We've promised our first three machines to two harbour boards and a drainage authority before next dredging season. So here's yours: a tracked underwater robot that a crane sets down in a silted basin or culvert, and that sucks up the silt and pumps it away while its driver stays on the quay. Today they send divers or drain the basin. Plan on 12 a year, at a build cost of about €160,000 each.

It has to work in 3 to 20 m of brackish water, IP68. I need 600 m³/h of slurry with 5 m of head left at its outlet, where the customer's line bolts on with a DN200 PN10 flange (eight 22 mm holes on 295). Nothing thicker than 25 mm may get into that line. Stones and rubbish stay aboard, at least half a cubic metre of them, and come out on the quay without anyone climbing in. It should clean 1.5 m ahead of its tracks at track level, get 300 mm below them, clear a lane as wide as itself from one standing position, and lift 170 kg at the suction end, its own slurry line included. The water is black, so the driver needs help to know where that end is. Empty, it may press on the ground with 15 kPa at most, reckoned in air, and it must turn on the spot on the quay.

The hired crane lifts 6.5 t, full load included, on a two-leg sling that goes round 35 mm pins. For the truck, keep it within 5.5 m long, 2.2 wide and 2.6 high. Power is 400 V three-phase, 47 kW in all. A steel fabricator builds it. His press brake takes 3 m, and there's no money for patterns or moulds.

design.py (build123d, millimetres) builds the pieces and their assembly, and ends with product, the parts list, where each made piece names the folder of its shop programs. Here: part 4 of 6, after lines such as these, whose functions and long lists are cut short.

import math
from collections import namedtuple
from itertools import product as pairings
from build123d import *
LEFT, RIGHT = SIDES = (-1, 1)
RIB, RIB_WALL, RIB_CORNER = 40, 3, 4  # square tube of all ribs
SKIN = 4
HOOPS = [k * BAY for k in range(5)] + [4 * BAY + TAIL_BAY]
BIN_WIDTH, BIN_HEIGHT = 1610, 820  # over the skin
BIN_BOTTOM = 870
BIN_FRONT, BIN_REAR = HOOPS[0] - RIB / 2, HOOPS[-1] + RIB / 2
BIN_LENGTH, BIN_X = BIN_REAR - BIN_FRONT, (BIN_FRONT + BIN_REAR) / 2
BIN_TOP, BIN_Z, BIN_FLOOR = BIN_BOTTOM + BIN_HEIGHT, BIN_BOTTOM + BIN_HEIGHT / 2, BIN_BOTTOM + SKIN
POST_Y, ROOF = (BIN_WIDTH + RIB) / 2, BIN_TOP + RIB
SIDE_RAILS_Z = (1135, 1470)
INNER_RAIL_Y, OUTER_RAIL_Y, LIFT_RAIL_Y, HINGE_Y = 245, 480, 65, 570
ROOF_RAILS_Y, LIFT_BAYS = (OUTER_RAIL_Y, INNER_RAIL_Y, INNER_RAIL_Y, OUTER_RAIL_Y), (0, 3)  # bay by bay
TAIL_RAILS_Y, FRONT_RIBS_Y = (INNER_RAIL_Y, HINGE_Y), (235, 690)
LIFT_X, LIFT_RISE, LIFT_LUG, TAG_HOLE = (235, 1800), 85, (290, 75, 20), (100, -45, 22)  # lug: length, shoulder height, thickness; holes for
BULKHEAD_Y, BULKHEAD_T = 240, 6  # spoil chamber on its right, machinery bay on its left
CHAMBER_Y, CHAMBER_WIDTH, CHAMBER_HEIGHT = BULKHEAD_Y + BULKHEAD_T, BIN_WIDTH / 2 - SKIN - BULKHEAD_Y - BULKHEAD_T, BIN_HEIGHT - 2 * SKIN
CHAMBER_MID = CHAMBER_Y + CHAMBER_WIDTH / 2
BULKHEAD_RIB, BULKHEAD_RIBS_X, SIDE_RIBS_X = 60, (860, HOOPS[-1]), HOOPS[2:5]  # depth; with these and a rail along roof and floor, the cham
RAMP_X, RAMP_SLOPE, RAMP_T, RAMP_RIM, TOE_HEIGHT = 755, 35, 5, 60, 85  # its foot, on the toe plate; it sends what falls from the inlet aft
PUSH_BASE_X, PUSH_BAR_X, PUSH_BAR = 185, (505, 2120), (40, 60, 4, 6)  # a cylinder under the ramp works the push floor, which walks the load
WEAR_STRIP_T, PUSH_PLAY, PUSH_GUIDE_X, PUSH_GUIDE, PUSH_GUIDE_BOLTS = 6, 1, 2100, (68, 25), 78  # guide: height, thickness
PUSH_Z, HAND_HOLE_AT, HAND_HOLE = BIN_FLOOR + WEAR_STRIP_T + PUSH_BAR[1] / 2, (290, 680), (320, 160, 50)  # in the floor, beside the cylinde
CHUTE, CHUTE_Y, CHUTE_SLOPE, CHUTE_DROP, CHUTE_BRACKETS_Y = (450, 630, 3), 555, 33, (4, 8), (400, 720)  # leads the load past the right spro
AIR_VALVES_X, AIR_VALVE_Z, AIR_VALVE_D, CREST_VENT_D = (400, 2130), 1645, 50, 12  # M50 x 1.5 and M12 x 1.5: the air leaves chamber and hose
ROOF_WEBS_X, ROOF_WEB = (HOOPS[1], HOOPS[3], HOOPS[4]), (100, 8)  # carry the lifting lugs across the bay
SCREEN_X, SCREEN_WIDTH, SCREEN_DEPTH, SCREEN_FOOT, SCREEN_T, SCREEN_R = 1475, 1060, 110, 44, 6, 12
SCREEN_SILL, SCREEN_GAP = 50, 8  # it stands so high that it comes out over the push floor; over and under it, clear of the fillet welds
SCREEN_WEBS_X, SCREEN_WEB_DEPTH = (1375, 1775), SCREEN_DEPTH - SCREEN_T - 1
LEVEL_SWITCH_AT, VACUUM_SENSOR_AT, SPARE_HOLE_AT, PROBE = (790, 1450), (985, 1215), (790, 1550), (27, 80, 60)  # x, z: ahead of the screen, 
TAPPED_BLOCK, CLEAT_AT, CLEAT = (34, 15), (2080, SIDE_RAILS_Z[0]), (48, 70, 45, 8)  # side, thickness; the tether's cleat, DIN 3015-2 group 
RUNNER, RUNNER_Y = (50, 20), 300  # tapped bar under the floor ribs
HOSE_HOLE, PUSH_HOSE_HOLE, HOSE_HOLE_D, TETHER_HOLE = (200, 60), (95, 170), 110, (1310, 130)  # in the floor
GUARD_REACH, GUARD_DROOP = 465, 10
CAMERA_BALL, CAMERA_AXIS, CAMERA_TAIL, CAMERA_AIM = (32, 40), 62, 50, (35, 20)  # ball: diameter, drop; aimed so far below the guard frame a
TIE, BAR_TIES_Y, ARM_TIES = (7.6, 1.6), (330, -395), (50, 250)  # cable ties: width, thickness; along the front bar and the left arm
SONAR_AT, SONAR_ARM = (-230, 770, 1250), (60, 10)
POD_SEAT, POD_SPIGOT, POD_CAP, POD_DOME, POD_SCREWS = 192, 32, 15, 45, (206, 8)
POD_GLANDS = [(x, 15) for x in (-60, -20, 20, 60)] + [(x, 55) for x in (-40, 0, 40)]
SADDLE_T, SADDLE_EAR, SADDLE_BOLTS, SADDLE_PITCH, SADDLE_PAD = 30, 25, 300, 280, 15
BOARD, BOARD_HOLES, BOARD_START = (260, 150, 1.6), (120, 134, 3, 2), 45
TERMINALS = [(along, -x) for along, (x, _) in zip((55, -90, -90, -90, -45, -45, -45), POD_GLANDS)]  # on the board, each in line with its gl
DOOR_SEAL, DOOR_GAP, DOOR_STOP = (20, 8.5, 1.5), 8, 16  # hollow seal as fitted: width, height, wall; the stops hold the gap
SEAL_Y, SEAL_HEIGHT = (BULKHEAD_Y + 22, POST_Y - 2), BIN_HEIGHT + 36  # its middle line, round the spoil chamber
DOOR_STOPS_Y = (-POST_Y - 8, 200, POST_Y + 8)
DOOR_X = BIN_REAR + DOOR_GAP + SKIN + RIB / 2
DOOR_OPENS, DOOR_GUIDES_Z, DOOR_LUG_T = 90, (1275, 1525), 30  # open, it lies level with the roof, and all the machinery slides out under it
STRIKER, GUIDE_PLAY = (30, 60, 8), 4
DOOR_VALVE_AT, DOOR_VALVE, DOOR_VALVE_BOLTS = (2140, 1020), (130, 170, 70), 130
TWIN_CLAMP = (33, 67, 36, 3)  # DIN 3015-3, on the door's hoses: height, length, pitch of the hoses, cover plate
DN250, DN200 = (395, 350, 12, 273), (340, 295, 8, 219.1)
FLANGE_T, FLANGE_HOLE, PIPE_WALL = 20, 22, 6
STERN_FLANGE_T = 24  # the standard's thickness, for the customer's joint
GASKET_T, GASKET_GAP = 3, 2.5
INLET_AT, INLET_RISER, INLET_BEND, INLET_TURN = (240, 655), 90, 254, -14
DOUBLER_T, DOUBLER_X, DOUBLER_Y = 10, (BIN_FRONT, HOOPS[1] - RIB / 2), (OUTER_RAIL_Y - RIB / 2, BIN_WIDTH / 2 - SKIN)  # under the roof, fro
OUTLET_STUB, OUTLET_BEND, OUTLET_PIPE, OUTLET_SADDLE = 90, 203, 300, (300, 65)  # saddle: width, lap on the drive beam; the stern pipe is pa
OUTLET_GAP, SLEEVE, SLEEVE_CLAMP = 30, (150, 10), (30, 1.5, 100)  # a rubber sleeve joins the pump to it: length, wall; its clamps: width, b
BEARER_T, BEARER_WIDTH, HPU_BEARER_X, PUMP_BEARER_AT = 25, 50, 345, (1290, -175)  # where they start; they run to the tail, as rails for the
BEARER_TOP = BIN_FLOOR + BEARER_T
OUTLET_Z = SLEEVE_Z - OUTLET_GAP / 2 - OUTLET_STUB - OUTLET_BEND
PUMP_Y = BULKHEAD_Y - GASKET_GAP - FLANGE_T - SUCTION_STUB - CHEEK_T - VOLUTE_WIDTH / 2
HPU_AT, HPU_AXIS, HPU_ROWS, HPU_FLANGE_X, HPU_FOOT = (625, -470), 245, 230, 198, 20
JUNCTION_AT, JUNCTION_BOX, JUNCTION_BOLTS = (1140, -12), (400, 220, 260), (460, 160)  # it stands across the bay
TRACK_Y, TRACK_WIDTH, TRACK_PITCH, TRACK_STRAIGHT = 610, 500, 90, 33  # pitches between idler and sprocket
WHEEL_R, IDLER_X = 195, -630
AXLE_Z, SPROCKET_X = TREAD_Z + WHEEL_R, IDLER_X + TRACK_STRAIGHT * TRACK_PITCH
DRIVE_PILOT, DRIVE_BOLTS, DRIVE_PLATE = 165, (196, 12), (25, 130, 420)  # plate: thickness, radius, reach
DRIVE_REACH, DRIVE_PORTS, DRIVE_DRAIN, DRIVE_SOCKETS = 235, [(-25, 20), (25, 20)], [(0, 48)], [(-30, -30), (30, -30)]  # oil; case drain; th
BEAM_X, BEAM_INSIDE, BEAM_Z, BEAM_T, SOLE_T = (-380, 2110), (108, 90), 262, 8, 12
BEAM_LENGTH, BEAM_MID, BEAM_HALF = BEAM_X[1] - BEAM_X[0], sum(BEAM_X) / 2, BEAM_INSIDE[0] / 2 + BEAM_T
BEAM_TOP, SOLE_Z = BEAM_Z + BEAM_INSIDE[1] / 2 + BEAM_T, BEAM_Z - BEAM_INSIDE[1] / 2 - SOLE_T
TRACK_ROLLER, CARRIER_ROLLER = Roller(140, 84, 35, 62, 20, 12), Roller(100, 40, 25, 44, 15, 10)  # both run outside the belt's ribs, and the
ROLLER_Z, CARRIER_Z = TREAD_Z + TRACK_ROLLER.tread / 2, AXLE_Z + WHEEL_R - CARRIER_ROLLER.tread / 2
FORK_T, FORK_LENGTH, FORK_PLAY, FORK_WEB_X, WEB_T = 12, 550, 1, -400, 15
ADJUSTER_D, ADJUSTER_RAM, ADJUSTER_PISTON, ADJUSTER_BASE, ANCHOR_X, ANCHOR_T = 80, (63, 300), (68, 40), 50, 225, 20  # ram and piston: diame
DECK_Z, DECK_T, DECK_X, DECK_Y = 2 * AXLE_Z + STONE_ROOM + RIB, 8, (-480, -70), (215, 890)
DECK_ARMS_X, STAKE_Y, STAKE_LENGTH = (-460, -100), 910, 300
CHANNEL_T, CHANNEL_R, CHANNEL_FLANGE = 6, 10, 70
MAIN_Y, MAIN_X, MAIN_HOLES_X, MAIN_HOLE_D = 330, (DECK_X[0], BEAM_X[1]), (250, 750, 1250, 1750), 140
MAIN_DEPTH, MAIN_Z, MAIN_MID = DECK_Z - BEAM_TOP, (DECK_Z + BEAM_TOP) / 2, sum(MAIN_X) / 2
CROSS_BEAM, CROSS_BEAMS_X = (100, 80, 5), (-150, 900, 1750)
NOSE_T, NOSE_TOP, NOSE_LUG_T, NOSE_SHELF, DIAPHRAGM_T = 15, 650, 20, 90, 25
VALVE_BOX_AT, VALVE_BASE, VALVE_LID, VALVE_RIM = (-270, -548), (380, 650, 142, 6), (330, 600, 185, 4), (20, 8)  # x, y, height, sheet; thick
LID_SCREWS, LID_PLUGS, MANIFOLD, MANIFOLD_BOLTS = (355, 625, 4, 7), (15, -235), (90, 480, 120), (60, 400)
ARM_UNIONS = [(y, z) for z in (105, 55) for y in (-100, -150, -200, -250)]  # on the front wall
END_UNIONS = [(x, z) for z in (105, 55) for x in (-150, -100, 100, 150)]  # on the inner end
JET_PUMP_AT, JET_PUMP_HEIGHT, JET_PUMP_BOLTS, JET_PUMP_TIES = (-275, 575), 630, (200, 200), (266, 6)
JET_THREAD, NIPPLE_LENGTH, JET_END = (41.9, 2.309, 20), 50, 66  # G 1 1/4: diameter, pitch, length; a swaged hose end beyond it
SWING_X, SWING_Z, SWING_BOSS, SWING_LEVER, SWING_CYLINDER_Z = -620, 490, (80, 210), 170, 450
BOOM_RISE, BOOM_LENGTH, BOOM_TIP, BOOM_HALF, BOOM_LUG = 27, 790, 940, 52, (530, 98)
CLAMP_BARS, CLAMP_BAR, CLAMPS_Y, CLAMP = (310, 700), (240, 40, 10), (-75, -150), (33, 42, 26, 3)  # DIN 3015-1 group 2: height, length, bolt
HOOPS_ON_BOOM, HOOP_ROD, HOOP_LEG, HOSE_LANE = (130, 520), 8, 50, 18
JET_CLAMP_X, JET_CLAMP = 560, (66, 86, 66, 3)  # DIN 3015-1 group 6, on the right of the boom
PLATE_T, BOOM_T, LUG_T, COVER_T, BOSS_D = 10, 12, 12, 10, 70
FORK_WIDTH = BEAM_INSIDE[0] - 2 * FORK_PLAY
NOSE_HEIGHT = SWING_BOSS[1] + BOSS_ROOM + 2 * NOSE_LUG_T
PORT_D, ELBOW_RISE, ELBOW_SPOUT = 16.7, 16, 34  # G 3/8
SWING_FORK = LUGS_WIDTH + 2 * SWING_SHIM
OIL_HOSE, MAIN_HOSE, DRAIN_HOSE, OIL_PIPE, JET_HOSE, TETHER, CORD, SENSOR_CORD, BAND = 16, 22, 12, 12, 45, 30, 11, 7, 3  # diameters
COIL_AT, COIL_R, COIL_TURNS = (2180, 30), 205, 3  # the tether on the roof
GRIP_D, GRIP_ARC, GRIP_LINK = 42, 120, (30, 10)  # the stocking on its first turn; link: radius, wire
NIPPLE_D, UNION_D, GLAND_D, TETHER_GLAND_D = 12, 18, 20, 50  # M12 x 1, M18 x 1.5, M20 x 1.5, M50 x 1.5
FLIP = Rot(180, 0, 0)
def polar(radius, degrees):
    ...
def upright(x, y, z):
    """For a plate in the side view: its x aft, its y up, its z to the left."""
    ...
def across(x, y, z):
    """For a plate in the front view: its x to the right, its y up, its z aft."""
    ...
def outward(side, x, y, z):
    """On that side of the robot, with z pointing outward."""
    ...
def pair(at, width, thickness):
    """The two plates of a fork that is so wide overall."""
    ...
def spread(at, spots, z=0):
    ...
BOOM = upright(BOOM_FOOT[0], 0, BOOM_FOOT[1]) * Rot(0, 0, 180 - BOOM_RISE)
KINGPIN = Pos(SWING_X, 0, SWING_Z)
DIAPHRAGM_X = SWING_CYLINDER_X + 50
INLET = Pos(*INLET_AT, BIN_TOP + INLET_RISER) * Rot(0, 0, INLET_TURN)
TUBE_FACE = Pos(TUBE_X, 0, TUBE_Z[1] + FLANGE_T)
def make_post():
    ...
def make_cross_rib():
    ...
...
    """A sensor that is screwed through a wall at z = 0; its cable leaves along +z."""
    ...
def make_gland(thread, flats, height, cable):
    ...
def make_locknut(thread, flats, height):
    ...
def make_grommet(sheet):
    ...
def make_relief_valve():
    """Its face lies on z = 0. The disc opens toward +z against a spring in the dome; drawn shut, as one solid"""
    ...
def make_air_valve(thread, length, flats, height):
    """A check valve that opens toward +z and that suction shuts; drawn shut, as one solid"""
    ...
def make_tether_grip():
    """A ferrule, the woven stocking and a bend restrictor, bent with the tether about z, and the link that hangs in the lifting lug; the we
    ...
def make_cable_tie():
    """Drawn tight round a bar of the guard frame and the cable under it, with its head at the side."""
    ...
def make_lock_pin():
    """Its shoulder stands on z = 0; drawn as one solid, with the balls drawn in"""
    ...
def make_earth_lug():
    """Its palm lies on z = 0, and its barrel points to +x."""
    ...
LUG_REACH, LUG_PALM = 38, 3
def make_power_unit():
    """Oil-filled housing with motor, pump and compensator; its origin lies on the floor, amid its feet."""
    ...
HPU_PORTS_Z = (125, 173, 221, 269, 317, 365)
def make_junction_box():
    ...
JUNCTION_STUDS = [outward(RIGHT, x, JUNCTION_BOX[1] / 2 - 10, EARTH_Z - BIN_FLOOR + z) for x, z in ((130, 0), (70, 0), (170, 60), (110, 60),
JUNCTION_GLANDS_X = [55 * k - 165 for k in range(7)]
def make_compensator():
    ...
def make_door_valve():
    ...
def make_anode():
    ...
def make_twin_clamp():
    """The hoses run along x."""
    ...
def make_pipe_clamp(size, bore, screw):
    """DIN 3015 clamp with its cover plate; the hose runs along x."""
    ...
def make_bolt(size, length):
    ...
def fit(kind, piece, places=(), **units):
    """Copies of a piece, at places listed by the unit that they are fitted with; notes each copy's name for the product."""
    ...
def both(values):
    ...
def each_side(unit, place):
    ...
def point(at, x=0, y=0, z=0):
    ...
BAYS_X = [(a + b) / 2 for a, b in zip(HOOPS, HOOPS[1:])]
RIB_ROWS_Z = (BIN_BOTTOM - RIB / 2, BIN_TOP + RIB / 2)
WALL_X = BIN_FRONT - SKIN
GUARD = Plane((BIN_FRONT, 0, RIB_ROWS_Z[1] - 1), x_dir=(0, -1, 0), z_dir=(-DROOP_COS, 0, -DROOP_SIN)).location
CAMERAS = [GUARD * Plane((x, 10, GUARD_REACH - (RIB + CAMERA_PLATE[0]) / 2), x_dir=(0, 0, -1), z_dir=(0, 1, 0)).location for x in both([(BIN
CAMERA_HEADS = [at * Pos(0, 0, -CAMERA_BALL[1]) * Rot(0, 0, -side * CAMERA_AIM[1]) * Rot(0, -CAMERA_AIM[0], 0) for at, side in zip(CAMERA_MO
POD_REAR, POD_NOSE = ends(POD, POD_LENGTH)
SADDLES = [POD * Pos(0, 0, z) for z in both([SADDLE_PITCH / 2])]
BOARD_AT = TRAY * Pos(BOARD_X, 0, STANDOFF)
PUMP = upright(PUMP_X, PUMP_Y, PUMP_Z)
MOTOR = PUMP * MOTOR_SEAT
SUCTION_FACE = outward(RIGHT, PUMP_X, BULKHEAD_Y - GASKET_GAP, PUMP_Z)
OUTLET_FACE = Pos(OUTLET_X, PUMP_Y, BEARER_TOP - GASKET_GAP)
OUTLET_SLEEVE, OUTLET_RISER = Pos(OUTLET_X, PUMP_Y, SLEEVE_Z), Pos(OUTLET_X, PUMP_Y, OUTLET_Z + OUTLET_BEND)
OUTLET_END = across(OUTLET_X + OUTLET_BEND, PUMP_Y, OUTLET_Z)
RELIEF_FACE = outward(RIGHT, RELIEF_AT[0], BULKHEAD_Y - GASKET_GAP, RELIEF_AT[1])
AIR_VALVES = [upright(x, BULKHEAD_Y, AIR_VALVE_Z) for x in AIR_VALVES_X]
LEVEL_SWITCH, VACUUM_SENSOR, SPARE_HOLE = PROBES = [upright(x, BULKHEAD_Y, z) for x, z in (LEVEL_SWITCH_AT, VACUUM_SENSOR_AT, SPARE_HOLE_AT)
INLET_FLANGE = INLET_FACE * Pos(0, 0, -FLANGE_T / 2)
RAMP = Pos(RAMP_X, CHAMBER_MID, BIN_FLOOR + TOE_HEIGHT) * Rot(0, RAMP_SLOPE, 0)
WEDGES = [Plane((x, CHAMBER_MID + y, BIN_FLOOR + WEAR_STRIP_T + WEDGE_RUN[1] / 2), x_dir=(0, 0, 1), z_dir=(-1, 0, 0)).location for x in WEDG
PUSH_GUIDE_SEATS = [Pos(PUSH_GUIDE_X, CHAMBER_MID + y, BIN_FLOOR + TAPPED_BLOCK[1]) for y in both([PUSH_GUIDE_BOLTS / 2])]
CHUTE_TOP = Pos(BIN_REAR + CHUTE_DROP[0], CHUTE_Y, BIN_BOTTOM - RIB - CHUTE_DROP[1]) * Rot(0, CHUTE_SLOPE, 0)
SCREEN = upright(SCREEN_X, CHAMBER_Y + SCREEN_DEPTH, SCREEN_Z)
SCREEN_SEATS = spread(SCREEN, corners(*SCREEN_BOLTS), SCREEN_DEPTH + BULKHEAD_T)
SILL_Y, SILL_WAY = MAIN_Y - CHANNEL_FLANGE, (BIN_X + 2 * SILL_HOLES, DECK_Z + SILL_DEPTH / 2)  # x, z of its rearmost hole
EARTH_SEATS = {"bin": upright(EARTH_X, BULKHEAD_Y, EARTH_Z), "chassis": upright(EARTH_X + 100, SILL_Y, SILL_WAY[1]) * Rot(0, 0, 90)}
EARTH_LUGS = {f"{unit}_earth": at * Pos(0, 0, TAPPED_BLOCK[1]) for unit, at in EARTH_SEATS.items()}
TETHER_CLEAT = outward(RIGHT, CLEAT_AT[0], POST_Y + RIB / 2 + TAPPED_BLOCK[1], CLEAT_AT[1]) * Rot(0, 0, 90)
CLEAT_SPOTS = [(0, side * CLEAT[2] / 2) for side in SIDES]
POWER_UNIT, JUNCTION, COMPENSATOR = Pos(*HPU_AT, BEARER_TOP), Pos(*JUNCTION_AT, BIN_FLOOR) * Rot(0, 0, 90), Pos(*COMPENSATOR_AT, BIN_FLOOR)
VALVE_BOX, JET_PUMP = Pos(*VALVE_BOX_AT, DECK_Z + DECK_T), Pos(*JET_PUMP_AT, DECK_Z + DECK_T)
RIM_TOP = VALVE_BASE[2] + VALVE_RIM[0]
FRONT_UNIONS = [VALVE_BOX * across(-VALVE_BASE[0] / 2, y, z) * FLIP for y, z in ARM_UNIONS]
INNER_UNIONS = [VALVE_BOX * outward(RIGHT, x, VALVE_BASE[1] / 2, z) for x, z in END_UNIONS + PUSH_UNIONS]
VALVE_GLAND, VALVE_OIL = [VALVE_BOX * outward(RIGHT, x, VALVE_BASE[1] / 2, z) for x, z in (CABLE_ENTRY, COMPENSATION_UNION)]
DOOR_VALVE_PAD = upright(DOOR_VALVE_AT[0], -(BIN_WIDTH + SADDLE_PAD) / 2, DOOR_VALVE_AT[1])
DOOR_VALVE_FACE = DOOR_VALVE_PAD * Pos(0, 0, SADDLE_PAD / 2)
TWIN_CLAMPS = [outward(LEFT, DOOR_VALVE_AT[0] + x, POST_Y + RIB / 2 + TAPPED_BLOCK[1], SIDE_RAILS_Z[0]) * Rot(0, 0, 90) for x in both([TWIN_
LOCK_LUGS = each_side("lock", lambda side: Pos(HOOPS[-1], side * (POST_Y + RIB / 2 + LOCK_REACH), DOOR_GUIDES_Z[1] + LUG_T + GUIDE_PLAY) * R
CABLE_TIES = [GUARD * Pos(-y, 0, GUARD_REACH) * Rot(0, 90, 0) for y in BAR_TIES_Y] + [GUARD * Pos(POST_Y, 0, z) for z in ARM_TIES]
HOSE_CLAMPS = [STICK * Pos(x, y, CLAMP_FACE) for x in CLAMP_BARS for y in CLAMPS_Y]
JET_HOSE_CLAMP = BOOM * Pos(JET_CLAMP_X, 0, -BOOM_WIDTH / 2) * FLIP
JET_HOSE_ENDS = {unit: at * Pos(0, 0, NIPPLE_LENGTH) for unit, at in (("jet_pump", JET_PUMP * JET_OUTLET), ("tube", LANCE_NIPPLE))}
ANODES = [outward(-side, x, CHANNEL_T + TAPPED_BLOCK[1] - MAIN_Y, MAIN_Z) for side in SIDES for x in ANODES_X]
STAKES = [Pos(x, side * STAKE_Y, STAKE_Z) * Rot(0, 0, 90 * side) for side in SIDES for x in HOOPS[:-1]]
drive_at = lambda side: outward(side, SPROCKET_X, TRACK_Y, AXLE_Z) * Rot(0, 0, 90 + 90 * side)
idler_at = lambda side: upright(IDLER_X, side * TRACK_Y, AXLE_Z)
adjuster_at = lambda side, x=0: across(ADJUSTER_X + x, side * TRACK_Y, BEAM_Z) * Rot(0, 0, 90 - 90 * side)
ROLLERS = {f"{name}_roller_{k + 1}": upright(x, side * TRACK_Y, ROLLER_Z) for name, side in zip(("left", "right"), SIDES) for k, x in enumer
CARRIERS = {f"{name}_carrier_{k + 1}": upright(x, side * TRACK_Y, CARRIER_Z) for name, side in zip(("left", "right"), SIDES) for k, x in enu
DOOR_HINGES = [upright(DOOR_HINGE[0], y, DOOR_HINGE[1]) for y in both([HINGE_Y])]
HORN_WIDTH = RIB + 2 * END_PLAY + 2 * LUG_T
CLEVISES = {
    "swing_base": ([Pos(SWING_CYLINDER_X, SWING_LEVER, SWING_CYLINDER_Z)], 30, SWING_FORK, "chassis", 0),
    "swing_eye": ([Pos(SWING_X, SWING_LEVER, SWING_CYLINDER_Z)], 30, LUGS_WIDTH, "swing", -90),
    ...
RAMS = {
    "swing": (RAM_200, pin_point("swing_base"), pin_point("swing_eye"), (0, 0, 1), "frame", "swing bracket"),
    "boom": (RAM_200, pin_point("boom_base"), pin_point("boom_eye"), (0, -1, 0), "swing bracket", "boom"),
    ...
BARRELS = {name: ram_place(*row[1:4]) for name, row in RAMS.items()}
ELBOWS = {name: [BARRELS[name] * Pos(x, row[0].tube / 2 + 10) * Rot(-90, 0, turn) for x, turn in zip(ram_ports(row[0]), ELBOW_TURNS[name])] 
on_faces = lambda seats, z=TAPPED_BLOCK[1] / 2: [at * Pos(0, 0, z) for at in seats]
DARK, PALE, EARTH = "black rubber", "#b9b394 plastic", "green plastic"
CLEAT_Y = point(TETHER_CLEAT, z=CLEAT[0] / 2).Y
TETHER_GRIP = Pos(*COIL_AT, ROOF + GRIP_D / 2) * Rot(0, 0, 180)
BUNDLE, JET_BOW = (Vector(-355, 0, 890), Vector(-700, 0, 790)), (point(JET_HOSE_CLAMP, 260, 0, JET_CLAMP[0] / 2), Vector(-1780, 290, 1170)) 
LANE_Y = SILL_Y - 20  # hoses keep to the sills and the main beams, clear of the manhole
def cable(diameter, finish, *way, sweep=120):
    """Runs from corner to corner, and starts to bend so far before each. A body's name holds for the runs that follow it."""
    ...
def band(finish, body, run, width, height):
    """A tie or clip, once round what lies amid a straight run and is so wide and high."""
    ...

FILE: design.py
def leaving(at, start, run):
    """The end of a cable on a port whose z points out of it, and the first corner."""
    return point(at, z=start), point(at, z=start + run)


def entering(at, start, run):
    return leaving(at, start, run)[::-1]


def ram_body(name):
    return f"{name.replace('_', ' ')} barrel"


def to_port(name, k, run=75):
    corner, end = entering(ELBOWS[name][k] * across(0, 0, ELBOW_RISE), ELBOW_SPOUT, run)
    return corner, ram_body(name), end


def socket(name, k, run=35):
    return leaving(BARRELS[name] * ram_sockets(RAMS[name][0])[k], 0, run)


def from_union(place, run=80):
    return "frame", *leaving(place, 34, run)


def from_pod(k, run=110):
    """From a terminal of the board out through its gland."""
    gland = POD_REAR * Pos(*POD_GLANDS[k])
    terminal = point(BOARD_AT, TERMINALS[k][0] + 3, TERMINALS[k][1], BOARD[2])
    return "frame", terminal, (terminal.X, terminal.Y, gland.position.Z), point(gland, z=POD_CAP + 24 + run)


def from_junction(k, run):
    return "frame", *leaving(JUNCTION * Pos(JUNCTION_GLANDS_X[k], 0), JUNCTION_BOX[2] + 35, run)


def from_stud(k, run):
    return leaving(JUNCTION * JUNCTION_STUDS[k], 20, run)


def to_earth_lug(unit, run):
    return entering(EARTH_LUGS[unit] * across(0, 0, 4.5), LUG_REACH, run)


def to_camera(k):
    return entering(CAMERA_HEADS[k] * across(0, 0, -CAMERA_AXIS), CAMERA_TAIL, 70)


def power_port(k):
    return POWER_UNIT * Pos(-HPU_FLANGE_X, 270, HPU_PORTS_Z[k]) * Rot(-90, 0, 0)


def down_the_grommet(x, y, top, bottom, hole=HOSE_HOLE):
    return [(hole[0] + x, hole[1] + y, z) for z in (top, bottom)]


def on_boom(x, height, y):
    return point(BOOM, x, -BOOM_HALF - height, -y)


def up_the_boom(k):
    """From the upper row of unions, in a bow over the arm's foot, and through both hoops."""
    lane, at = HOSE_LANE * (1.5 - k), FRONT_UNIONS[k]
    return (*from_union(at, 90), (-510 - 6 * k, -420 - 16 * k, 970 + 10 * k), (-300 - 14 * k, -130 - 10 * k, 1010 + 8 * k), *[corner + Vector(0, lane, 0) for corner in BUNDLE],
            on_boom(60, 18, lane), "boom", on_boom(600, 18, lane))


def round_the_foot(k):
    """From the lower row of unions, in a low loop ahead of the deck, and up behind the kingpin."""
    return (*from_union(FRONT_UNIONS[4 + k], 80 + 14 * k), (-600 - 18 * k, -400, 620 + 4 * k), (-640 - 18 * k, -150 + 6 * k, 700), (-500 - 20 * k, -130 + 6 * k, 840))


def through_clamps(k):
    """Down the stick, and outward to pass the tilt shoe."""
    return [point(HOSE_CLAMPS[k], -130, 0, CLAMP[0] / 2), "stick", *[point(HOSE_CLAMPS[k + 2], x, 0, CLAMP[0] / 2 + out) for x, out in ((-10, 0), (40, 0), (150 + 25 * k, 45 + 15 * k))]]


def down_the_chassis(k, lane, z):
    """From the inner end of the valve box aft between the sills."""
    start = point(INNER_UNIONS[k], z=34)
    return "frame", start, (start.X, lane, start.Z), (60, lane, z)


def to_manifold(union, y):
    """A steel pipe inside the valve box, from a union to a port at its height in the manifold's side."""
    start = point(union, z=-22)
    side = math.copysign(1, start.X - VALVE_BOX_AT[0])
    port = Vector(VALVE_BOX_AT[0] + side * MANIFOLD[0] / 2, VALVE_BOX_AT[1] + y, start.Z)
    turns = [point(union, z=-50), port + Vector(side * 30, 0, 0)] if union in FRONT_UNIONS else [(start.X, port.Y, port.Z)]
    return cable(OIL_PIPE, "stainless steel", "frame", start, *turns, port, sweep=45)


def to_manifold_end(union):
    start = point(union, z=-22)
    port = Vector(start.X + math.copysign(20, VALVE_BOX_AT[0] - start.X), VALVE_BOX_AT[1] + MANIFOLD[1] / 2, start.Z)
    return cable(OIL_PIPE, "stainless steel", "frame", start, start - Vector(0, 17, 0), port + Vector(0, 17, 0), port, sweep=45)


def drive_port(side, spots, k):
    """The front one, k = 0, or the rear one."""
    return drive_at(side) * Pos(*spots[::-side][k], -DRIVE_REACH) * FLIP


def case_drain(k, side, x, y, *way):
    """From a travel motor's case straight to the power unit's tank."""
    return cable(DRAIN_HOSE, DARK, "frame", *leaving(power_port(k), 0, 55), *down_the_grommet(x, y, BEARER_TOP + HPU_PORTS_Z[k], 780), *way, *entering(drive_port(side, DRIVE_DRAIN, 0), 0, 110))


def under_guard(y, reach):
    return point(GUARD, -y, -(RIB + CORD) / 2, reach)


def coil(radius, height, turns, pitch):
    """A cable coiled on the roof, as the corners of a hexagon round each turn; the first half of a turn lies level."""
    return [(COIL_AT[0] + x, COIL_AT[1] + y, ROOF + height + pitch * (k // 6 + max(k % 6 - 3, 0) / 3)) for k in range(6 * turns) for x, y in [polar(radius / math.cos(math.pi / 6), 150 + 60 * k)]]


def door_hose(k, name, port):
    """From the top of the door valve up through a twin clamp, and in a loop that lets the door open."""
    x, y = DOOR_VALVE_AT[0] + TWIN_CLAMP[2] * (k - 1.5), point(TWIN_CLAMPS[0], z=TWIN_CLAMP[0] / 2).Y
    corner, body, end = to_port(name, port, 90)
    beside = [(corner.X + 110, corner.Y - 60, 1200)] * port
    return cable(OIL_HOSE, DARK, "frame", (x, y, DOOR_VALVE_AT[1] + 45), (x, y, 1360 - 35 * k), (2380, y - 110, 1215 - 25 * k), (2700, y - 10 * k, 1120 - 40 * k),
                 (2620, -700, 1010 - 20 * k), "tail door", *[(2500, 300, 1050 - 20 * k)] * (name == "right_door"), *(beside or [(corner.X - 10, corner.Y, 1100)]), corner, body, end, sweep=105)


CABLES = [
    # Tether: under the bin, up its right side, and coiled on the roof while the crane has the robot.
    # Paid out, it pulls on its grip, whose link hangs in the rear lifting lug; the bight from there to the cleat stays slack.
    cable(TETHER, DARK, *from_junction(4, 190), (*TETHER_HOLE, 1360), (*TETHER_HOLE, 670), (1560, 225, 670), (SILL_WAY[0] - 20, 175, SILL_WAY[1]),
          (SILL_WAY[0] + 30, 440, SILL_WAY[1]), (CLEAT_AT[0], CLEAT_Y, 700), (CLEAT_AT[0], CLEAT_Y, 1800), (2060, 480, 1770), *coil(COIL_R, GRIP_D / 2, COIL_TURNS, TETHER + 6), sweep=130),
    cable(14, "#9a9aa0 plastic", "frame", *coil(COIL_R - 60, 10, 5, 15)),  # a pale lead, stowed inside the coil and not connected
    # Power, and the motors' sensors
    cable(25, DARK, *from_junction(0, 390), *entering(MOTOR * MOTOR_ENTRIES[0], 0, 200)),
    cable(CORD, DARK, *from_junction(1, 250), *entering(MOTOR * MOTOR_ENTRIES[1], 0, 110)),
    cable(16, DARK, *from_junction(2, 200), (470, 60, 1400), *entering(power_port(4), 0, 100)),
    cable(CORD, DARK, *from_junction(3, 280), (600, -40, 1450), *entering(power_port(5), 0, 55)),
    cable(14, DARK, *from_junction(5, 90), *down_the_grommet(20, 22, 1260, 770), (-80, 200, 770), (-90, 420, 1230), (-200, 760, 1220), (-330, 700, 1330), *entering(JET_PUMP, JET_PUMP_HEIGHT, 60)),
    cable(12, DARK, *from_pod(3), (-110, 70, 1300), (-90, 100, 790), *down_the_grommet(-20, 22, 790, 1320), *from_junction(6, 150)[:0:-1]),
    # Earth straps to bin and chassis, the chamber's sensors, and the compensator's cable and line
    cable(8, EARTH, "frame", *from_stud(0, 60), *to_earth_lug("bin_earth", 45)),
    cable(8, EARTH, "frame", *from_stud(1, 120), *to_earth_lug("chassis_earth", 70)),
    cable(SENSOR_CORD, DARK, "frame", *leaving(LEVEL_SWITCH, PROBE[1], 62), *from_stud(3, 230)[::-1]),
    cable(SENSOR_CORD, DARK, "frame", *leaving(VACUUM_SENSOR, PROBE[1], 122), (920, 38, 1160), *from_stud(4, 100)[::-1]),
    cable(SENSOR_CORD, DARK, "frame", *leaving(COMPENSATOR * across(0, 0, 372), 30, 300), *from_stud(2, 90)[::-1]),
    cable(10, PALE, "frame", *leaving(COMPENSATOR * across(0, 0, 372) * FLIP, 30, 80), (265, -60, 1246), (200, -60, 1330), *down_the_grommet(0, 2, 1330, 680), *entering(VALVE_OIL, 34, 230)),
    # Signals; the valves' cable is tied along the guard frame
    cable(CORD, PALE, *from_pod(0), (-235, 130, 1645), (-240, 435, 1660), (-290, 570, 1650), (-420, 570, 1615), under_guard(450, GUARD_REACH), under_guard(-480, GUARD_REACH), (-400, -545, 1600), (-300, -620, 1655),
          (-385, -735, 1625), under_guard(-POST_Y, ARM_TIES[1] + 85), under_guard(-POST_Y, ARM_TIES[0] - 15), (-85, -790, 1400), (-90, -680, 1030), (-200, -130, 1000),
          *entering(VALVE_GLAND, (MANIFOLD[1] - VALVE_BASE[1]) / 2 + 20, 180), sweep=60),
    cable(SENSOR_CORD, PALE, *from_pod(4), (-445, 40, 1625), (-445, -460, 1625), (-250, -520, 1620), *to_camera(1)),
    cable(SENSOR_CORD, PALE, *from_pod(5), (-250, 70, 1690), (-200, 500, 1690), (-130, 600, 1650), *to_camera(0)),
    cable(SENSOR_CORD, DARK, *from_pod(6), (-110, 80, 1260), (-110, 720, 1150), *entering(Pos(*SONAR_AT) * FLIP, 27, 70)),
    cable(SENSOR_CORD, PALE, *from_pod(1), (-380, -80, 1350), (-480, -40, 950), (-250, 20, 700), (-230, 60, 520), socket("swing", 0)[1], ram_body("swing"), socket("swing", 0)[0]),
    cable(SENSOR_CORD, PALE, ram_body("swing"), *socket("swing", 1), "frame", (-300, 60, 720), (-560, 130, 800), (-800, 130, 600), "swing bracket", (-980, 80, 430),
          socket("boom", 0)[1], ram_body("boom"), socket("boom", 0)[0]),
    cable(SENSOR_CORD, PALE, ram_body("boom"), *socket("boom", 1, 60), (-960, -110, 480), (-800, -110, 760), on_boom(70, 40, -20), "boom", on_boom(560, 40, -20), on_boom(1000, 40, -40),
          (-1780, -40, 1000), socket("stick", 0)[1], ram_body("stick"), socket("stick", 0)[0]),
    cable(SENSOR_CORD, PALE, ram_body("stick"), *socket("stick", 1, 45), (-1700, -110, 900), (-1480, -110, 780), "stick", (-1400, -60, 600), socket("tilt", 0)[1], ram_body("tilt"), socket("tilt", 0)[0]),
    cable(SENSOR_CORD, DARK, *from_pod(2), (-110, 60, 1300), (-100, 150, 740), *down_the_grommet(-30, -10, 1120, 740, PUSH_HOSE_HOLE)[::-1], (110, 400, 1120),
          socket("push", 0, 130)[1], ram_body("push"), socket("push", 0)[0]),
    cable(SENSOR_CORD, DARK, ram_body("push"), *socket("push", 1, 100), "frame", (130, 380, 1090), *down_the_grommet(-10, -30, 1090, 780, PUSH_HOSE_HOLE), (110, -170, 780), (300, -LANE_Y, 780),
          (2200, -LANE_Y, 780), (2250, -LANE_Y, 400), *entering(drive_port(LEFT, DRIVE_SOCKETS, 0), 0, 60)),
    cable(SENSOR_CORD, DARK, "frame", *leaving(drive_port(LEFT, DRIVE_SOCKETS, 1), 0, 90), *entering(drive_port(RIGHT, DRIVE_SOCKETS, 1), 0, 90)),
    cable(SENSOR_CORD, DARK, "frame", *leaving(drive_port(RIGHT, DRIVE_SOCKETS, 0), 0, 80), (2360, -240, 330), (2360, -240, 760), (2200, -900, 790), (2230, -910, 1120), (2700, -880, 1160),
          (2540, -680, 1130), "tail door", socket("left_door", 0, 60)[1], ram_body("left_door"), socket("left_door", 0)[0]),
    # Oil
    *[to_manifold(union, y + 25) for union, (y, _) in zip(FRONT_UNIONS, ARM_UNIONS)],
    *[to_manifold(union, 315 - abs(x)) for union, (x, _) in zip(INNER_UNIONS, END_UNIONS)], *map(to_manifold_end, INNER_UNIONS[len(END_UNIONS):]),
    *[cable(MAIN_HOSE, DARK, "frame", *leaving(power_port(2 + k), 0, 85), *down_the_grommet(20 - 40 * k, -18, BEARER_TOP + HPU_PORTS_Z[2 + k], 715 + 30 * k),
            *down_the_chassis((3, 2)[k], -95 + 30 * k, 720)[2:0:-1]) for k in range(2)],
    cable(OIL_HOSE, DARK, *up_the_boom(0), on_boom(860, 50, 30), (-1760, 34, 1170), (-1745, 34, 900), *to_port("stick", 1, 90)),
    cable(OIL_HOSE, DARK, *up_the_boom(1), on_boom(830, 50, 9), *to_port("stick", 0, 150)),
    cable(OIL_HOSE, DARK, *up_the_boom(2), on_boom(720, 30, -100), *through_clamps(1), (-1440, -125, 140), (-1410, -110, 400), *to_port("tilt", 0, 95)),
    cable(OIL_HOSE, DARK, *up_the_boom(3), on_boom(700, 10, -110), *through_clamps(0), (-1450, -110, 160), *to_port("tilt", 1, 75)),
    *[cable(OIL_HOSE, DARK, *round_the_foot(k), (-480 - 20 * k, 110, 800 - 25 * k), (-780, 125 + 10 * k, 560 - 40 * k), "swing bracket", *to_port("boom", k, 110)) for k in range(2)],
    *[cable(OIL_HOSE, DARK, *round_the_foot(2 + k), *to_port("swing", k, 300)) for k in range(2)],
    *[cable(OIL_HOSE, DARK, *down_the_chassis(k, -105 + 20 * k, 740 + 20 * k), (400, -LANE_Y, 700 + 20 * k), (1200, -LANE_Y, 700 + 20 * k),
            (SILL_WAY[0] - 15 + 30 * k, -160, 700 + 20 * k), (SILL_WAY[0] - 15 + 30 * k, -420, 710),
            (DOOR_VALVE_AT[0] - 40 + 80 * k, -870, 720), (DOOR_VALVE_AT[0] - 40 + 80 * k, -870, DOOR_VALVE_AT[1] - 45), sweep=90) for k in range(2)],
    *[cable(OIL_HOSE, DARK, *down_the_chassis(6 + k, -110, 630 + 25 * k), (400, -LANE_Y, 600 + 25 * k), (1200, -LANE_Y, 600 + 25 * k), (2200 + 30 * k, -200, 600 + 25 * k),
            *entering(drive_port(LEFT, DRIVE_PORTS, k), 0, 150)) for k in range(2)],
    *[cable(OIL_HOSE, DARK, *down_the_chassis(4 + k, -40 - 20 * k, 640), (500, SILL_Y - 20 * k, 360), (1200, SILL_Y - 20 * k, 360), (2190, SILL_Y - 20 * k, 360),
            *entering(drive_port(RIGHT, DRIVE_PORTS, k), 0, 115 + 20 * k)) for k in range(2)],
    *[cable(OIL_HOSE, DARK, *from_union(INNER_UNIONS[8 + k], 330 - 30 * k), *down_the_grommet(30 * k - 8, 22 - 22 * k, 980, 700, PUSH_HOSE_HOLE)[::-1], (90 + 30 * k, 390 - 30 * k, 980),
            *to_port("push", k, 100 + 30 * k), sweep=80) for k in range(2)],
    case_drain(0, RIGHT, 38, -2, (450, LANE_Y, 400), (2250, LANE_Y, 400)), case_drain(1, LEFT, 0, -38, (400, -LANE_Y, 650), (1200, -LANE_Y, 650), (2290, -215, 650)),
    door_hose(0, "left_door", 0), door_hose(1, "left_door", 1), door_hose(2, "right_door", 0), door_hose(3, "right_door", 1),
    # Jet water: in a loop behind the kingpin that lets the arm swing, along the right of the boom, and in a wide loop to the lance
    cable(JET_HOSE, PALE, "frame", *leaving(JET_HOSE_ENDS["jet_pump"], JET_END, 140), (-300, 90, 880), (-520, 55, 915), (-630, 105, 690), "swing bracket",
          point(JET_HOSE_CLAMP, -330, 0, JET_CLAMP[0] / 2), "boom", *JET_BOW,
          (-2100, 340, 990), (-2270, 700, 1060), (-2250, 860, 680), point(JET_HOSE_ENDS["tube"], z=JET_END + 150), "suction tube", point(JET_HOSE_ENDS["tube"], z=JET_END), sweep=240),
    band("stainless steel", "boom", JET_BOW, JET_HOSE, JET_HOSE), band("white plastic", "frame", BUNDLE, 3 * HOSE_LANE + OIL_HOSE, OIL_HOSE),
]


if __name__ == "__main__":
    assembly = Compound(children=[
        # Chassis
        *fit("Main beam", make_main_beam(), chassis=[Plane((MAIN_MID, side * MAIN_Y, MAIN_Z), x_dir=(0, 0, -side), z_dir=(0, -side, 0)).location for side in SIDES]),  # Main beam
        *fit("Sill", make_sill(), chassis=[Plane((BIN_X, side * SILL_Y, SILL_WAY[1]), x_dir=(0, 0, 1), z_dir=(0, side, 0)).location for side in SIDES]),  # Sill
        *fit("Cross beam", make_cross_beam(), chassis=[upright(x, 0, BEAM_TOP - CROSS_BEAM[1] / 2) for x in CROSS_BEAMS_X]),  # Cross beam

        *fit("Drive beam", make_drive_beam(), chassis=upright(BEAM_X[1] + CROSS_BEAM[0] / 2, 0, BEAM_Z)),  # Drive beam
        *fit("Outrigger", make_outrigger(), chassis=[upright(x, y, z) for y in both([(STAKE_Y - RIB / 2 + MAIN_Y) / 2])
                                                     for x, z in [*pairings(HOOPS[:-1], OUTRIGGERS_Z), *pairings(DECK_ARMS_X, OUTRIGGERS_Z[:1])]]),  # Outrigger
        *fit("Tapped block", make_tapped_block(), chassis=[outward(side, x, STAKE_Y - (RIB + TAPPED_BLOCK[1]) / 2, z) for side, x, z in pairings(SIDES, HOOPS[:-1], OUTRIGGERS_Z)]
             + on_faces(ANODES, -TAPPED_BLOCK[1] / 2) + on_faces([EARTH_SEATS["chassis"]]),
             bin=on_faces([*SCREEN_SEATS, EARTH_SEATS["bin"]]) + on_faces(spread(TETHER_CLEAT, CLEAT_SPOTS) + TWIN_CLAMPS + PUSH_GUIDE_SEATS, -TAPPED_BLOCK[1] / 2)),  # Tapped block
        *fit("Left deck", make_deck(LEFT), chassis=Pos(DECK_MID[0], -DECK_MID[1], DECK_Z + DECK_T / 2)),  # Left deck
        *fit("Right deck", make_deck(RIGHT), chassis=Pos(*DECK_MID, DECK_Z + DECK_T / 2)),  # Right deck
        *fit("Nose plate", make_nose_plate(), chassis=across(MAIN_X[0] - NOSE_T / 2, 0, SWING_Z)),  # Nose plate
        *fit("Nose deck", make_nose_deck(), chassis=Pos(MAIN_X[0] + NOSE_SHELF / 2, 0, DECK_Z + PLATE_T / 2)),  # Nose deck
        *fit("Nose shelf", make_nose_shelf(), chassis=Pos(MAIN_X[0] + NOSE_SHELF / 2, 0, SWING_Z - (NOSE_HEIGHT - NOSE_LUG_T) / 2)),  # Nose shelf
        *fit("Upper nose lug", make_nose_lug(), chassis=pair(KINGPIN * Rot(0, 0, -90), NOSE_HEIGHT, NOSE_LUG_T)[1]),  # Upper nose lug
        *fit("Lower nose lug", make_nose_lug(tapped=True), chassis=pair(KINGPIN * Rot(0, 0, -90), NOSE_HEIGHT, NOSE_LUG_T)[0]),  # Lower nose lug
        *fit("Diaphragm", make_diaphragm(), chassis=across(DIAPHRAGM_X + DIAPHRAGM_T / 2, 0, MAIN_Z)),  # Diaphragm
        *fit("Swing cylinder lug", make_swing_cylinder_lug(), chassis=pair(CLEVISES["swing_base"][0][0] * Rot(0, 0, -90), SWING_FORK, LUG_T)),  # Swing cylinder lug
        *fit("Track beam side", make_beam_side(), chassis=[at for y in both([TRACK_Y]) for at in pair(upright(BEAM_MID, y, BEAM_Z), 2 * BEAM_HALF, BEAM_T)]),  # Track beam side
        *fit("Track beam top", make_beam_top(), chassis=[Pos(BEAM_MID, y, BEAM_TOP - BEAM_T / 2) for y in both([TRACK_Y])]),  # Track beam top
        *fit("Track beam sole", make_beam_sole(), chassis=[Pos(BEAM_MID, y, SOLE_Z + SOLE_T / 2) for y in both([TRACK_Y])]),  # Track beam sole
        *fit("Tension anchor", make_tension_anchor(), chassis=[across(ANCHOR_X + ANCHOR_T / 2, y, BEAM_Z) for y in both([TRACK_Y])]),  # Tension anchor
        *fit("Drive plate", make_drive_plate(), chassis=[upright(SPROCKET_X, y, AXLE_Z) for y in both([TRACK_Y - BEAM_HALF - DRIVE_PLATE[0] / 2])]),  # Drive plate
        *fit("Outlet saddle", make_outlet_saddle(), chassis=pair(across(BEAM_X[1] + CROSS_BEAM[0] / 2, PUMP_Y, OUTLET_Z), CROSS_BEAM[0] + 2 * PLATE_T, PLATE_T)),  # Outlet saddle
        *fit("Stake", make_stake(), stakes=STAKES),  # Stake
        *fit("Anode", make_anode(), anodes=ANODES),  # Anode
        # Running gear
        *fit("Track belt", make_track(), each_side("track", lambda side: upright((IDLER_X + SPROCKET_X) / 2, side * TRACK_Y, AXLE_Z))),  # Track belt
        *fit("Travel motor", make_travel_motor(), each_side("drive", drive_at)),  # Travel motor
        *fit("Travel hub", make_travel_hub(), each_side("sprocket", drive_at)),  # Travel hub
        *fit("Sprocket", make_sprocket(), each_side("sprocket", drive_at)),  # Sprocket
        *fit("Track roller", make_roller(TRACK_ROLLER), ROLLERS),  # Track roller
        *fit("Roller shaft", make_roller_shaft(TRACK_ROLLER, SOLE_Z - ROLLER_Z), rollers=list(ROLLERS.values())),  # Roller shaft
        *fit("Carrier roller", make_roller(CARRIER_ROLLER), CARRIERS),  # Carrier roller
        *fit("Carrier shaft", make_roller_shaft(CARRIER_ROLLER, CARRIER_Z - BEAM_TOP), carriers=[at * FLIP for at in CARRIERS.values()]),  # Carrier shaft
        *fit("Idler wheel", make_idler_wheel(), each_side("idler", idler_at)),  # Idler wheel
        *fit("Idler shaft", make_idler_shaft(), each_side("axle", idler_at)),  # Idler shaft
        *fit("Fork plate", make_fork_plate(), each_side("fork", lambda side: pair(idler_at(side), FORK_WIDTH, FORK_T))),  # Fork plate
        *fit("Fork web", make_fork_web(), each_side("fork", lambda side: adjuster_at(side, -WEB_T / 2))),  # Fork web
        *fit("Adjuster barrel", make_adjuster_barrel(), each_side("adjuster", adjuster_at)),  # Adjuster barrel
        *fit("Adjuster ram", make_adjuster_ram(), each_side("fork", adjuster_at)),  # Adjuster ram
        *fit("Grease valve", make_grease_valve(), each_side("adjuster", lambda side: adjuster_at(side) * ADJUSTER_VALVE)),  # Grease valve
        # Bin
        *fit("Floor skin", make_floor_skin(), bin=Pos(BIN_X, 0, BIN_BOTTOM + SKIN / 2)),  # Floor skin
        *fit("Roof skin", make_roof_skin(), bin=Pos(BIN_X, 0, BIN_TOP - SKIN / 2)),  # Roof skin
        *fit("Side skin", make_side_skin(), bin=pair(upright(BIN_X, 0, BIN_Z), BIN_WIDTH, SKIN)),  # Side skin
        *fit("Front skin", make_front_skin(), bin=across(BIN_FRONT - SKIN / 2, 0, BIN_Z)),  # Front skin
        *fit("Bulkhead", make_bulkhead(), bin=upright(BIN_X, BULKHEAD_Y + BULKHEAD_T / 2, BIN_Z)),  # Bulkhead
        *fit("Bulkhead rib", make_bulkhead_rib(), bin=[Pos(x, CHAMBER_MID + side * (CHAMBER_WIDTH - BULKHEAD_RIB) / 2, BIN_Z)
                                                       for side, row in zip(SIDES, (BULKHEAD_RIBS_X, SIDE_RIBS_X)) for x in row]),  # Bulkhead rib
        *fit("Chamber rail", make_chamber_rail(), bin=across(HOOPS[2], CHAMBER_MID, BIN_TOP - SKIN - RIB / 2)),  # Chamber rail
        *fit("Ramp", make_ramp(), bin=RAMP * Pos(-RAMP_LENGTH / 2, 0, RAMP_T / 2)),  # Ramp
        *fit("Ramp rib", make_ramp_rib(), bin=[RAMP * upright(-RAMP_LENGTH * k / 3, 0, -RIB / 2) for k in (1, 2)]),  # Ramp rib
        *fit("Toe plate", make_toe_plate(), bin=across(RAMP_X, CHAMBER_MID, BIN_FLOOR + TOE_HEIGHT / 2)),  # Toe plate
        *fit("Wear strip", make_wear_strip(), bin=Pos(sum(WEAR_STRIP_X) / 2, CHAMBER_MID, BIN_FLOOR + WEAR_STRIP_T / 2)),  # Wear strip
        *fit("Push cylinder lug", make_push_cylinder_lug(), bin=pair(CLEVISES["push_base"][0][0], HORN_WIDTH, LUG_T)),  # Push cylinder lug
        *fit("Push bar", make_push_bar(), push_floor=across(sum(PUSH_BAR_X) / 2, CHAMBER_MID, PUSH_Z)),  # Push bar
        *fit("Push bar cap", make_push_bar_cap(), push_floor=across(PUSH_BAR_X[1] + PUSH_BAR[2] / 2, CHAMBER_MID, PUSH_Z)),  # Push bar cap
        *fit("Push wedge", make_push_wedge(), push_floor=WEDGES),  # Push wedge
        *fit("Push guide", make_push_guide(), push_guide=across(PUSH_GUIDE_X, CHAMBER_MID, BIN_FLOOR + TAPPED_BLOCK[1])),  # Push guide
        *fit("Chute bracket", make_chute_bracket(), bin=[upright(BIN_REAR, y, BIN_BOTTOM - RIB) for y in CHUTE_BRACKETS_Y]),  # Chute bracket
        *fit("Chute", make_chute(), bin=CHUTE_TOP * Pos(CHUTE[0] / 2, 0, CHUTE[2] / 2)),  # Chute
        *fit("Screen web", make_screen_web(), bin=[across(x, CHAMBER_Y + SCREEN_WEB_DEPTH / 2, BIN_Z) for x in SCREEN_WEBS_X]),  # Screen web
        *fit("Screen sill", make_screen_sill(), bin=upright(SCREEN_X, CHAMBER_Y + SCREEN_DEPTH, BIN_FLOOR + SCREEN_SILL / 2)),  # Screen sill
        *fit("Roof web", make_roof_web(), bin=[across(x, BULKHEAD_Y - BAY_WIDTH / 2, BIN_TOP - SKIN - ROOF_WEB[0] / 2) for x in ROOF_WEBS_X]),  # Roof web
        *fit("Door stop", make_door_stop(), bin=[across(BIN_REAR + DOOR_GAP / 2, y, BIN_BOTTOM - RIB + 12) for y in DOOR_STOPS_Y]),  # Door stop
        *fit("Post", make_post(), bin=[Pos(x, y, BIN_Z) for x in HOOPS for y in both([POST_Y])], door=[Pos(DOOR_X, y, BIN_Z) for y in both([POST_Y])]),  # Post
        *fit("Cross rib", make_cross_rib(), bin=[upright(x, 0, z) for x in HOOPS for z in RIB_ROWS_Z], door=[upright(DOOR_X, 0, z) for z in RIB_ROWS_Z]),  # Cross rib
        *fit("Rail", make_rail(), bin=[across(x, y, z) for x, rail in zip(BAYS_X, ROOF_RAILS_Y)
                                       for y, z in [*pairings(both([POST_Y]), SIDE_RAILS_Z), *pairings(both([rail]), RIB_ROWS_Z[1:])]]
             + [across(x, CHAMBER_MID, RIB_ROWS_Z[0]) for x in BAYS_X[:-1]]),  # Rail
        *fit("Lifting rail", make_lifting_rail(), bin=[across(BAYS_X[k], y, RIB_ROWS_Z[1]) for k in LIFT_BAYS for y in both([LIFT_RAIL_Y])]),  # Lifting rail
        *fit("Short rail", make_short_rail(), bin=[across(BAYS_X[-1], y, z) for y, z in [*pairings(both([POST_Y]), SIDE_RAILS_Z), *pairings(both(TAIL_RAILS_Y), RIB_ROWS_Z[1:])]]),  # Short rail
        *fit("Wall rib", make_wall_rib(), bin=[Pos(WALL_X - RIB / 2, y, BIN_Z) for y in both(FRONT_RIBS_Y)], door=[Pos(DOOR_X, y, BIN_Z) for y in both(TAIL_RAILS_Y)]),  # Wall rib
        *fit("Runner", make_runner(), bin=[Pos(BIN_X, y, BIN_BOTTOM - RIB - RUNNER[1] / 2) for y in both([RUNNER_Y])]),  # Runner
        *fit("Pump bearer", make_pump_bearer(), bin=Pos((PUMP_BEARER_AT[0] + BIN_REAR) / 2, PUMP_BEARER_AT[1], BEARER_TOP - BEARER_T / 2)),  # Pump bearer
        *fit("Power unit bearer", make_power_unit_bearer(), bin=[Pos((HPU_BEARER_X + BIN_REAR) / 2, HPU_AT[1] + y, BEARER_TOP - BEARER_T / 2) for y in both([HPU_ROWS / 2])]),  # Power unit bearer
        *fit("Lifting lug", make_lifting_lug(), bin=[upright(x, -LIFT_RAIL_Y, ROOF + LIFT_RISE) for x in LIFT_X]),  # Lifting lug
        *fit("Tapped lifting lug", make_lifting_lug(tapped=True), bin=[upright(x, LIFT_RAIL_Y, ROOF + LIFT_RISE) for x in LIFT_X]),  # Tapped lifting lug
        *fit("Inlet doubler", make_inlet_doubler(), bin=Pos(*DOUBLER_MID, BIN_TOP - SKIN - DOUBLER_T / 2)),  # Inlet doubler
        *fit("Inlet riser", make_inlet_riser(), bin=Pos(*INLET_AT, BIN_TOP)),  # Inlet riser
        *fit("Inlet elbow", make_elbow(DN250[3], INLET_BEND), bin=INLET),  # Inlet elbow
        *fit("Inlet flange", make_inlet_flange(), bin=INLET_FLANGE),  # Inlet flange
        *fit("Crest vent", make_air_valve(CREST_VENT_D, 10, 17, 22), vents=INLET_FLANGE * CREST_VENT),  # Crest vent
        *fit("Flange DN250", make_flange(DN250), tube=TUBE_FACE * Pos(0, 0, -FLANGE_T / 2)),  # Flange DN250
        *fit("Left guard arm", make_guard_arm(LEFT), bin=GUARD * Pos(POST_Y, 0, GUARD_REACH / 2)),  # Left guard arm
        *fit("Right guard arm", make_guard_arm(RIGHT), bin=GUARD * Pos(-POST_Y, 0, GUARD_REACH / 2)),  # Right guard arm
        *fit("Guard bar", make_guard_bar(), bin=GUARD * Pos(0, 0, GUARD_REACH) * Rot(0, 90, 0)),  # Guard bar
        *fit("Camera plate", make_camera_plate(), bin=CAMERAS),  # Camera plate
        *fit("Sonar arm", make_sonar_arm(), bin=Pos(*SONAR_AT) * Rot(0, 0, 90)),  # Sonar arm
        *fit("Saddle pad", make_saddle_pad(), bin=[at * across(SADDLE_REACH + SADDLE_PAD / 2, 0, 0) * Rot(0, 0, 90) for at in SADDLES]),  # Saddle pad
        *fit("Valve pad", make_valve_pad(), bin=DOOR_VALVE_PAD),  # Valve pad
        *fit("Hinge horn", make_hinge_horn(), bin=[horn for at in DOOR_HINGES for horn in pair(at, HORN_WIDTH, LUG_T)]),  # Hinge horn
        *fit("Guide striker", make_guide_striker(), bin=[upright(HOOPS[-1], y, z + (LUG_T - STRIKER[1]) / 2) for y in both([POST_Y + (RIB + STRIKER[2]) / 2]) for z in DOOR_GUIDES_Z]),  # Guide striker
        *fit("Lock lug", make_lock_lug(), bin=list(LOCK_LUGS.values())),  # Lock lug
        *fit("Lock pin", make_lock_pin(), {unit: at * Pos(0, 0, LUG_T / 2) for unit, at in LOCK_LUGS.items()}),  # Lock pin
        *fit("Cable tie", make_cable_tie(), bin=CABLE_TIES),  # Cable tie
        *fit("Screen", make_screen(), screen=SCREEN),  # Screen
        # Tail door
        *fit("Door skin", make_door_skin(), door=across(DOOR_X - (RIB + SKIN) / 2, 0, BIN_Z)),  # Door skin
        *fit("Door seal", make_door_seal(), door=across(BIN_REAR + DOOR_GAP - DOOR_SEAL[1] / 2, sum(SEAL_Y) / 2, BIN_Z)),  # Door seal
        *fit("Door hinge lug", make_door_hinge_lug(), door=DOOR_HINGES),  # Door hinge lug
        *fit("Door cylinder lug", make_door_cylinder_lug(), door=[lug for at in CLEVISES["door_base"][0] for lug in pair(at * Rot(0, 0, -90), HORN_WIDTH, LUG_T)]),  # Door cylinder lug
        *fit("Door guide", make_door_guide(), door=[Pos(DOOR_X, side * (POST_Y + RIB / 2), z) * Rot(90 - 90 * side, 0, 0) for side in SIDES for z in DOOR_GUIDES_Z]),  # Door guide
        *fit("Door valve", make_door_valve(), door_valve=DOOR_VALVE_FACE),  # Door valve
        *fit("Twin clamp", make_twin_clamp(), door_valve=TWIN_CLAMPS),  # Twin clamp
        # Machinery bay
        *fit("Slurry pump", make_slurry_pump(), pump=PUMP),  # Slurry pump
        *fit("Slurry pump rotor", make_pump_rotor(), impeller=MOTOR),  # Slurry pump rotor
        *fit("Flange DN200", make_flange(DN200), outlet=OUTLET_FACE * Pos(0, 0, -FLANGE_T / 2)),  # Flange DN200
        *fit("Stern flange", make_flange(DN200, STERN_FLANGE_T), chassis=OUTLET_END * Pos(0, 0, OUTLET_PIPE + STERN_FLANGE_T / 2)),  # Stern flange
        *fit("Gasket DN200", make_gasket(DN200), pump=SUCTION_FACE * Pos(0, 0, GASKET_T / 2), outlet_joint=OUTLET_FACE * Pos(0, 0, GASKET_T / 2)),  # Gasket DN200
        *fit("Outlet stub", make_outlet_stub(), outlet=OUTLET_FACE * FLIP * Pos(0, 0, FLANGE_T), chassis=OUTLET_RISER),  # Outlet stub
        *fit("Outlet elbow", make_elbow(DN200[3], OUTLET_BEND), chassis=OUTLET_RISER * FLIP),  # Outlet elbow
        *fit("Outlet pipe", make_outlet_pipe(), chassis=OUTLET_END),  # Outlet pipe
        *fit("Outlet sleeve", make_outlet_sleeve(), sleeve=OUTLET_SLEEVE * Pos(0, 0, -SLEEVE[0] / 2)),  # Outlet sleeve
        *fit("Sleeve clamp", make_sleeve_clamp(), sleeve=[OUTLET_SLEEVE * Pos(0, 0, z) for z in both([SLEEVE_CLAMP[2] / 2])]),  # Sleeve clamp
        *fit("Level switch", make_probe(PROBE[2]), probes=LEVEL_SWITCH),  # Level switch
        *fit("Vacuum sensor", make_probe(), probes=VACUUM_SENSOR),  # Vacuum sensor
        *fit("Spare hole plug", make_bolt(GLAND_D, 16), probes=SPARE_HOLE),  # Spare hole plug
        *fit("Sensor nut", make_locknut(GLAND_D, 27, 6), probes=[at * FLIP * Pos(0, 0, BULKHEAD_T) for at in PROBES]),  # Sensor nut
        *fit("Vacuum relief valve", make_relief_valve(), relief=RELIEF_FACE),  # Vacuum relief valve
        *fit("Air valve", make_air_valve(AIR_VALVE_D, 14, 60, 40), vents=AIR_VALVES),  # Air valve
        *fit("Air valve nut", make_locknut(AIR_VALVE_D, 60, 6), vents=[at * FLIP * Pos(0, 0, BULKHEAD_T) for at in AIR_VALVES]),  # Air valve nut
        *fit("Hydraulic power unit", make_power_unit(), power_unit=POWER_UNIT),  # Hydraulic power unit
        *fit("Junction box", make_junction_box(), junction=JUNCTION),  # Junction box
        *fit("Compensator", make_compensator(), compensator=COMPENSATOR),  # Compensator

        *fit("Floor grommet", make_grommet(SKIN), bay=spread(Location(), (HOSE_HOLE, PUSH_HOSE_HOLE), BIN_BOTTOM + SKIN / 2)),  # Floor grommet
        *fit("Sill grommet", make_grommet(CHANNEL_T), sills=[outward(side, SILL_WAY[0], SILL_Y + CHANNEL_T / 2, SILL_WAY[1]) for side in SIDES]),  # Sill grommet
        *fit("Tether cleat", make_pipe_clamp(CLEAT, TETHER, 10), cleat=TETHER_CLEAT),  # Tether cleat
        *fit("Tether grip", make_tether_grip(), tether=TETHER_GRIP),  # Tether grip
        *fit("Earth lug", make_earth_lug(), EARTH_LUGS),  # Earth lug
        *fit("Tether gland", make_gland(TETHER_GLAND_D, 55, 40, TETHER + 1), bay=Pos(*TETHER_HOLE, BIN_FLOOR)),  # Tether gland
        *fit("Tether gland nut", make_locknut(TETHER_GLAND_D, 60, 5), bay=Pos(*TETHER_HOLE, BIN_BOTTOM) * FLIP),  # Tether gland nut
        # Front deck and guard
        *fit("Valve box base", make_valve_base(), valve_base=VALVE_BOX),  # Valve box base
        *fit("Valve box outer end", make_valve_base_end(inner=False), valve_base=VALVE_BOX * upright(0, (VALVE_BASE[3] - VALVE_BASE[1]) / 2, 0)),  # Valve box outer end
        *fit("Valve box inner end", make_valve_base_end(inner=True), valve_base=VALVE_BOX * upright(0, (VALVE_BASE[1] - VALVE_BASE[3]) / 2, 0)),  # Valve box inner end
        *fit("Valve box rim", make_valve_rim(), valve_base=VALVE_BOX * Pos(0, 0, RIM_TOP - VALVE_RIM[0] / 2)),  # Valve box rim
        *fit("Valve bank", make_manifold(), valves=VALVE_BOX * Pos(0, 0, VALVE_BASE[3] + GASKET_GAP)),  # Valve bank
        *fit("Manifold gasket", make_manifold_gasket(), valves=VALVE_BOX * Pos(0, 0, VALVE_BASE[3] + GASKET_T / 2)),  # Manifold gasket
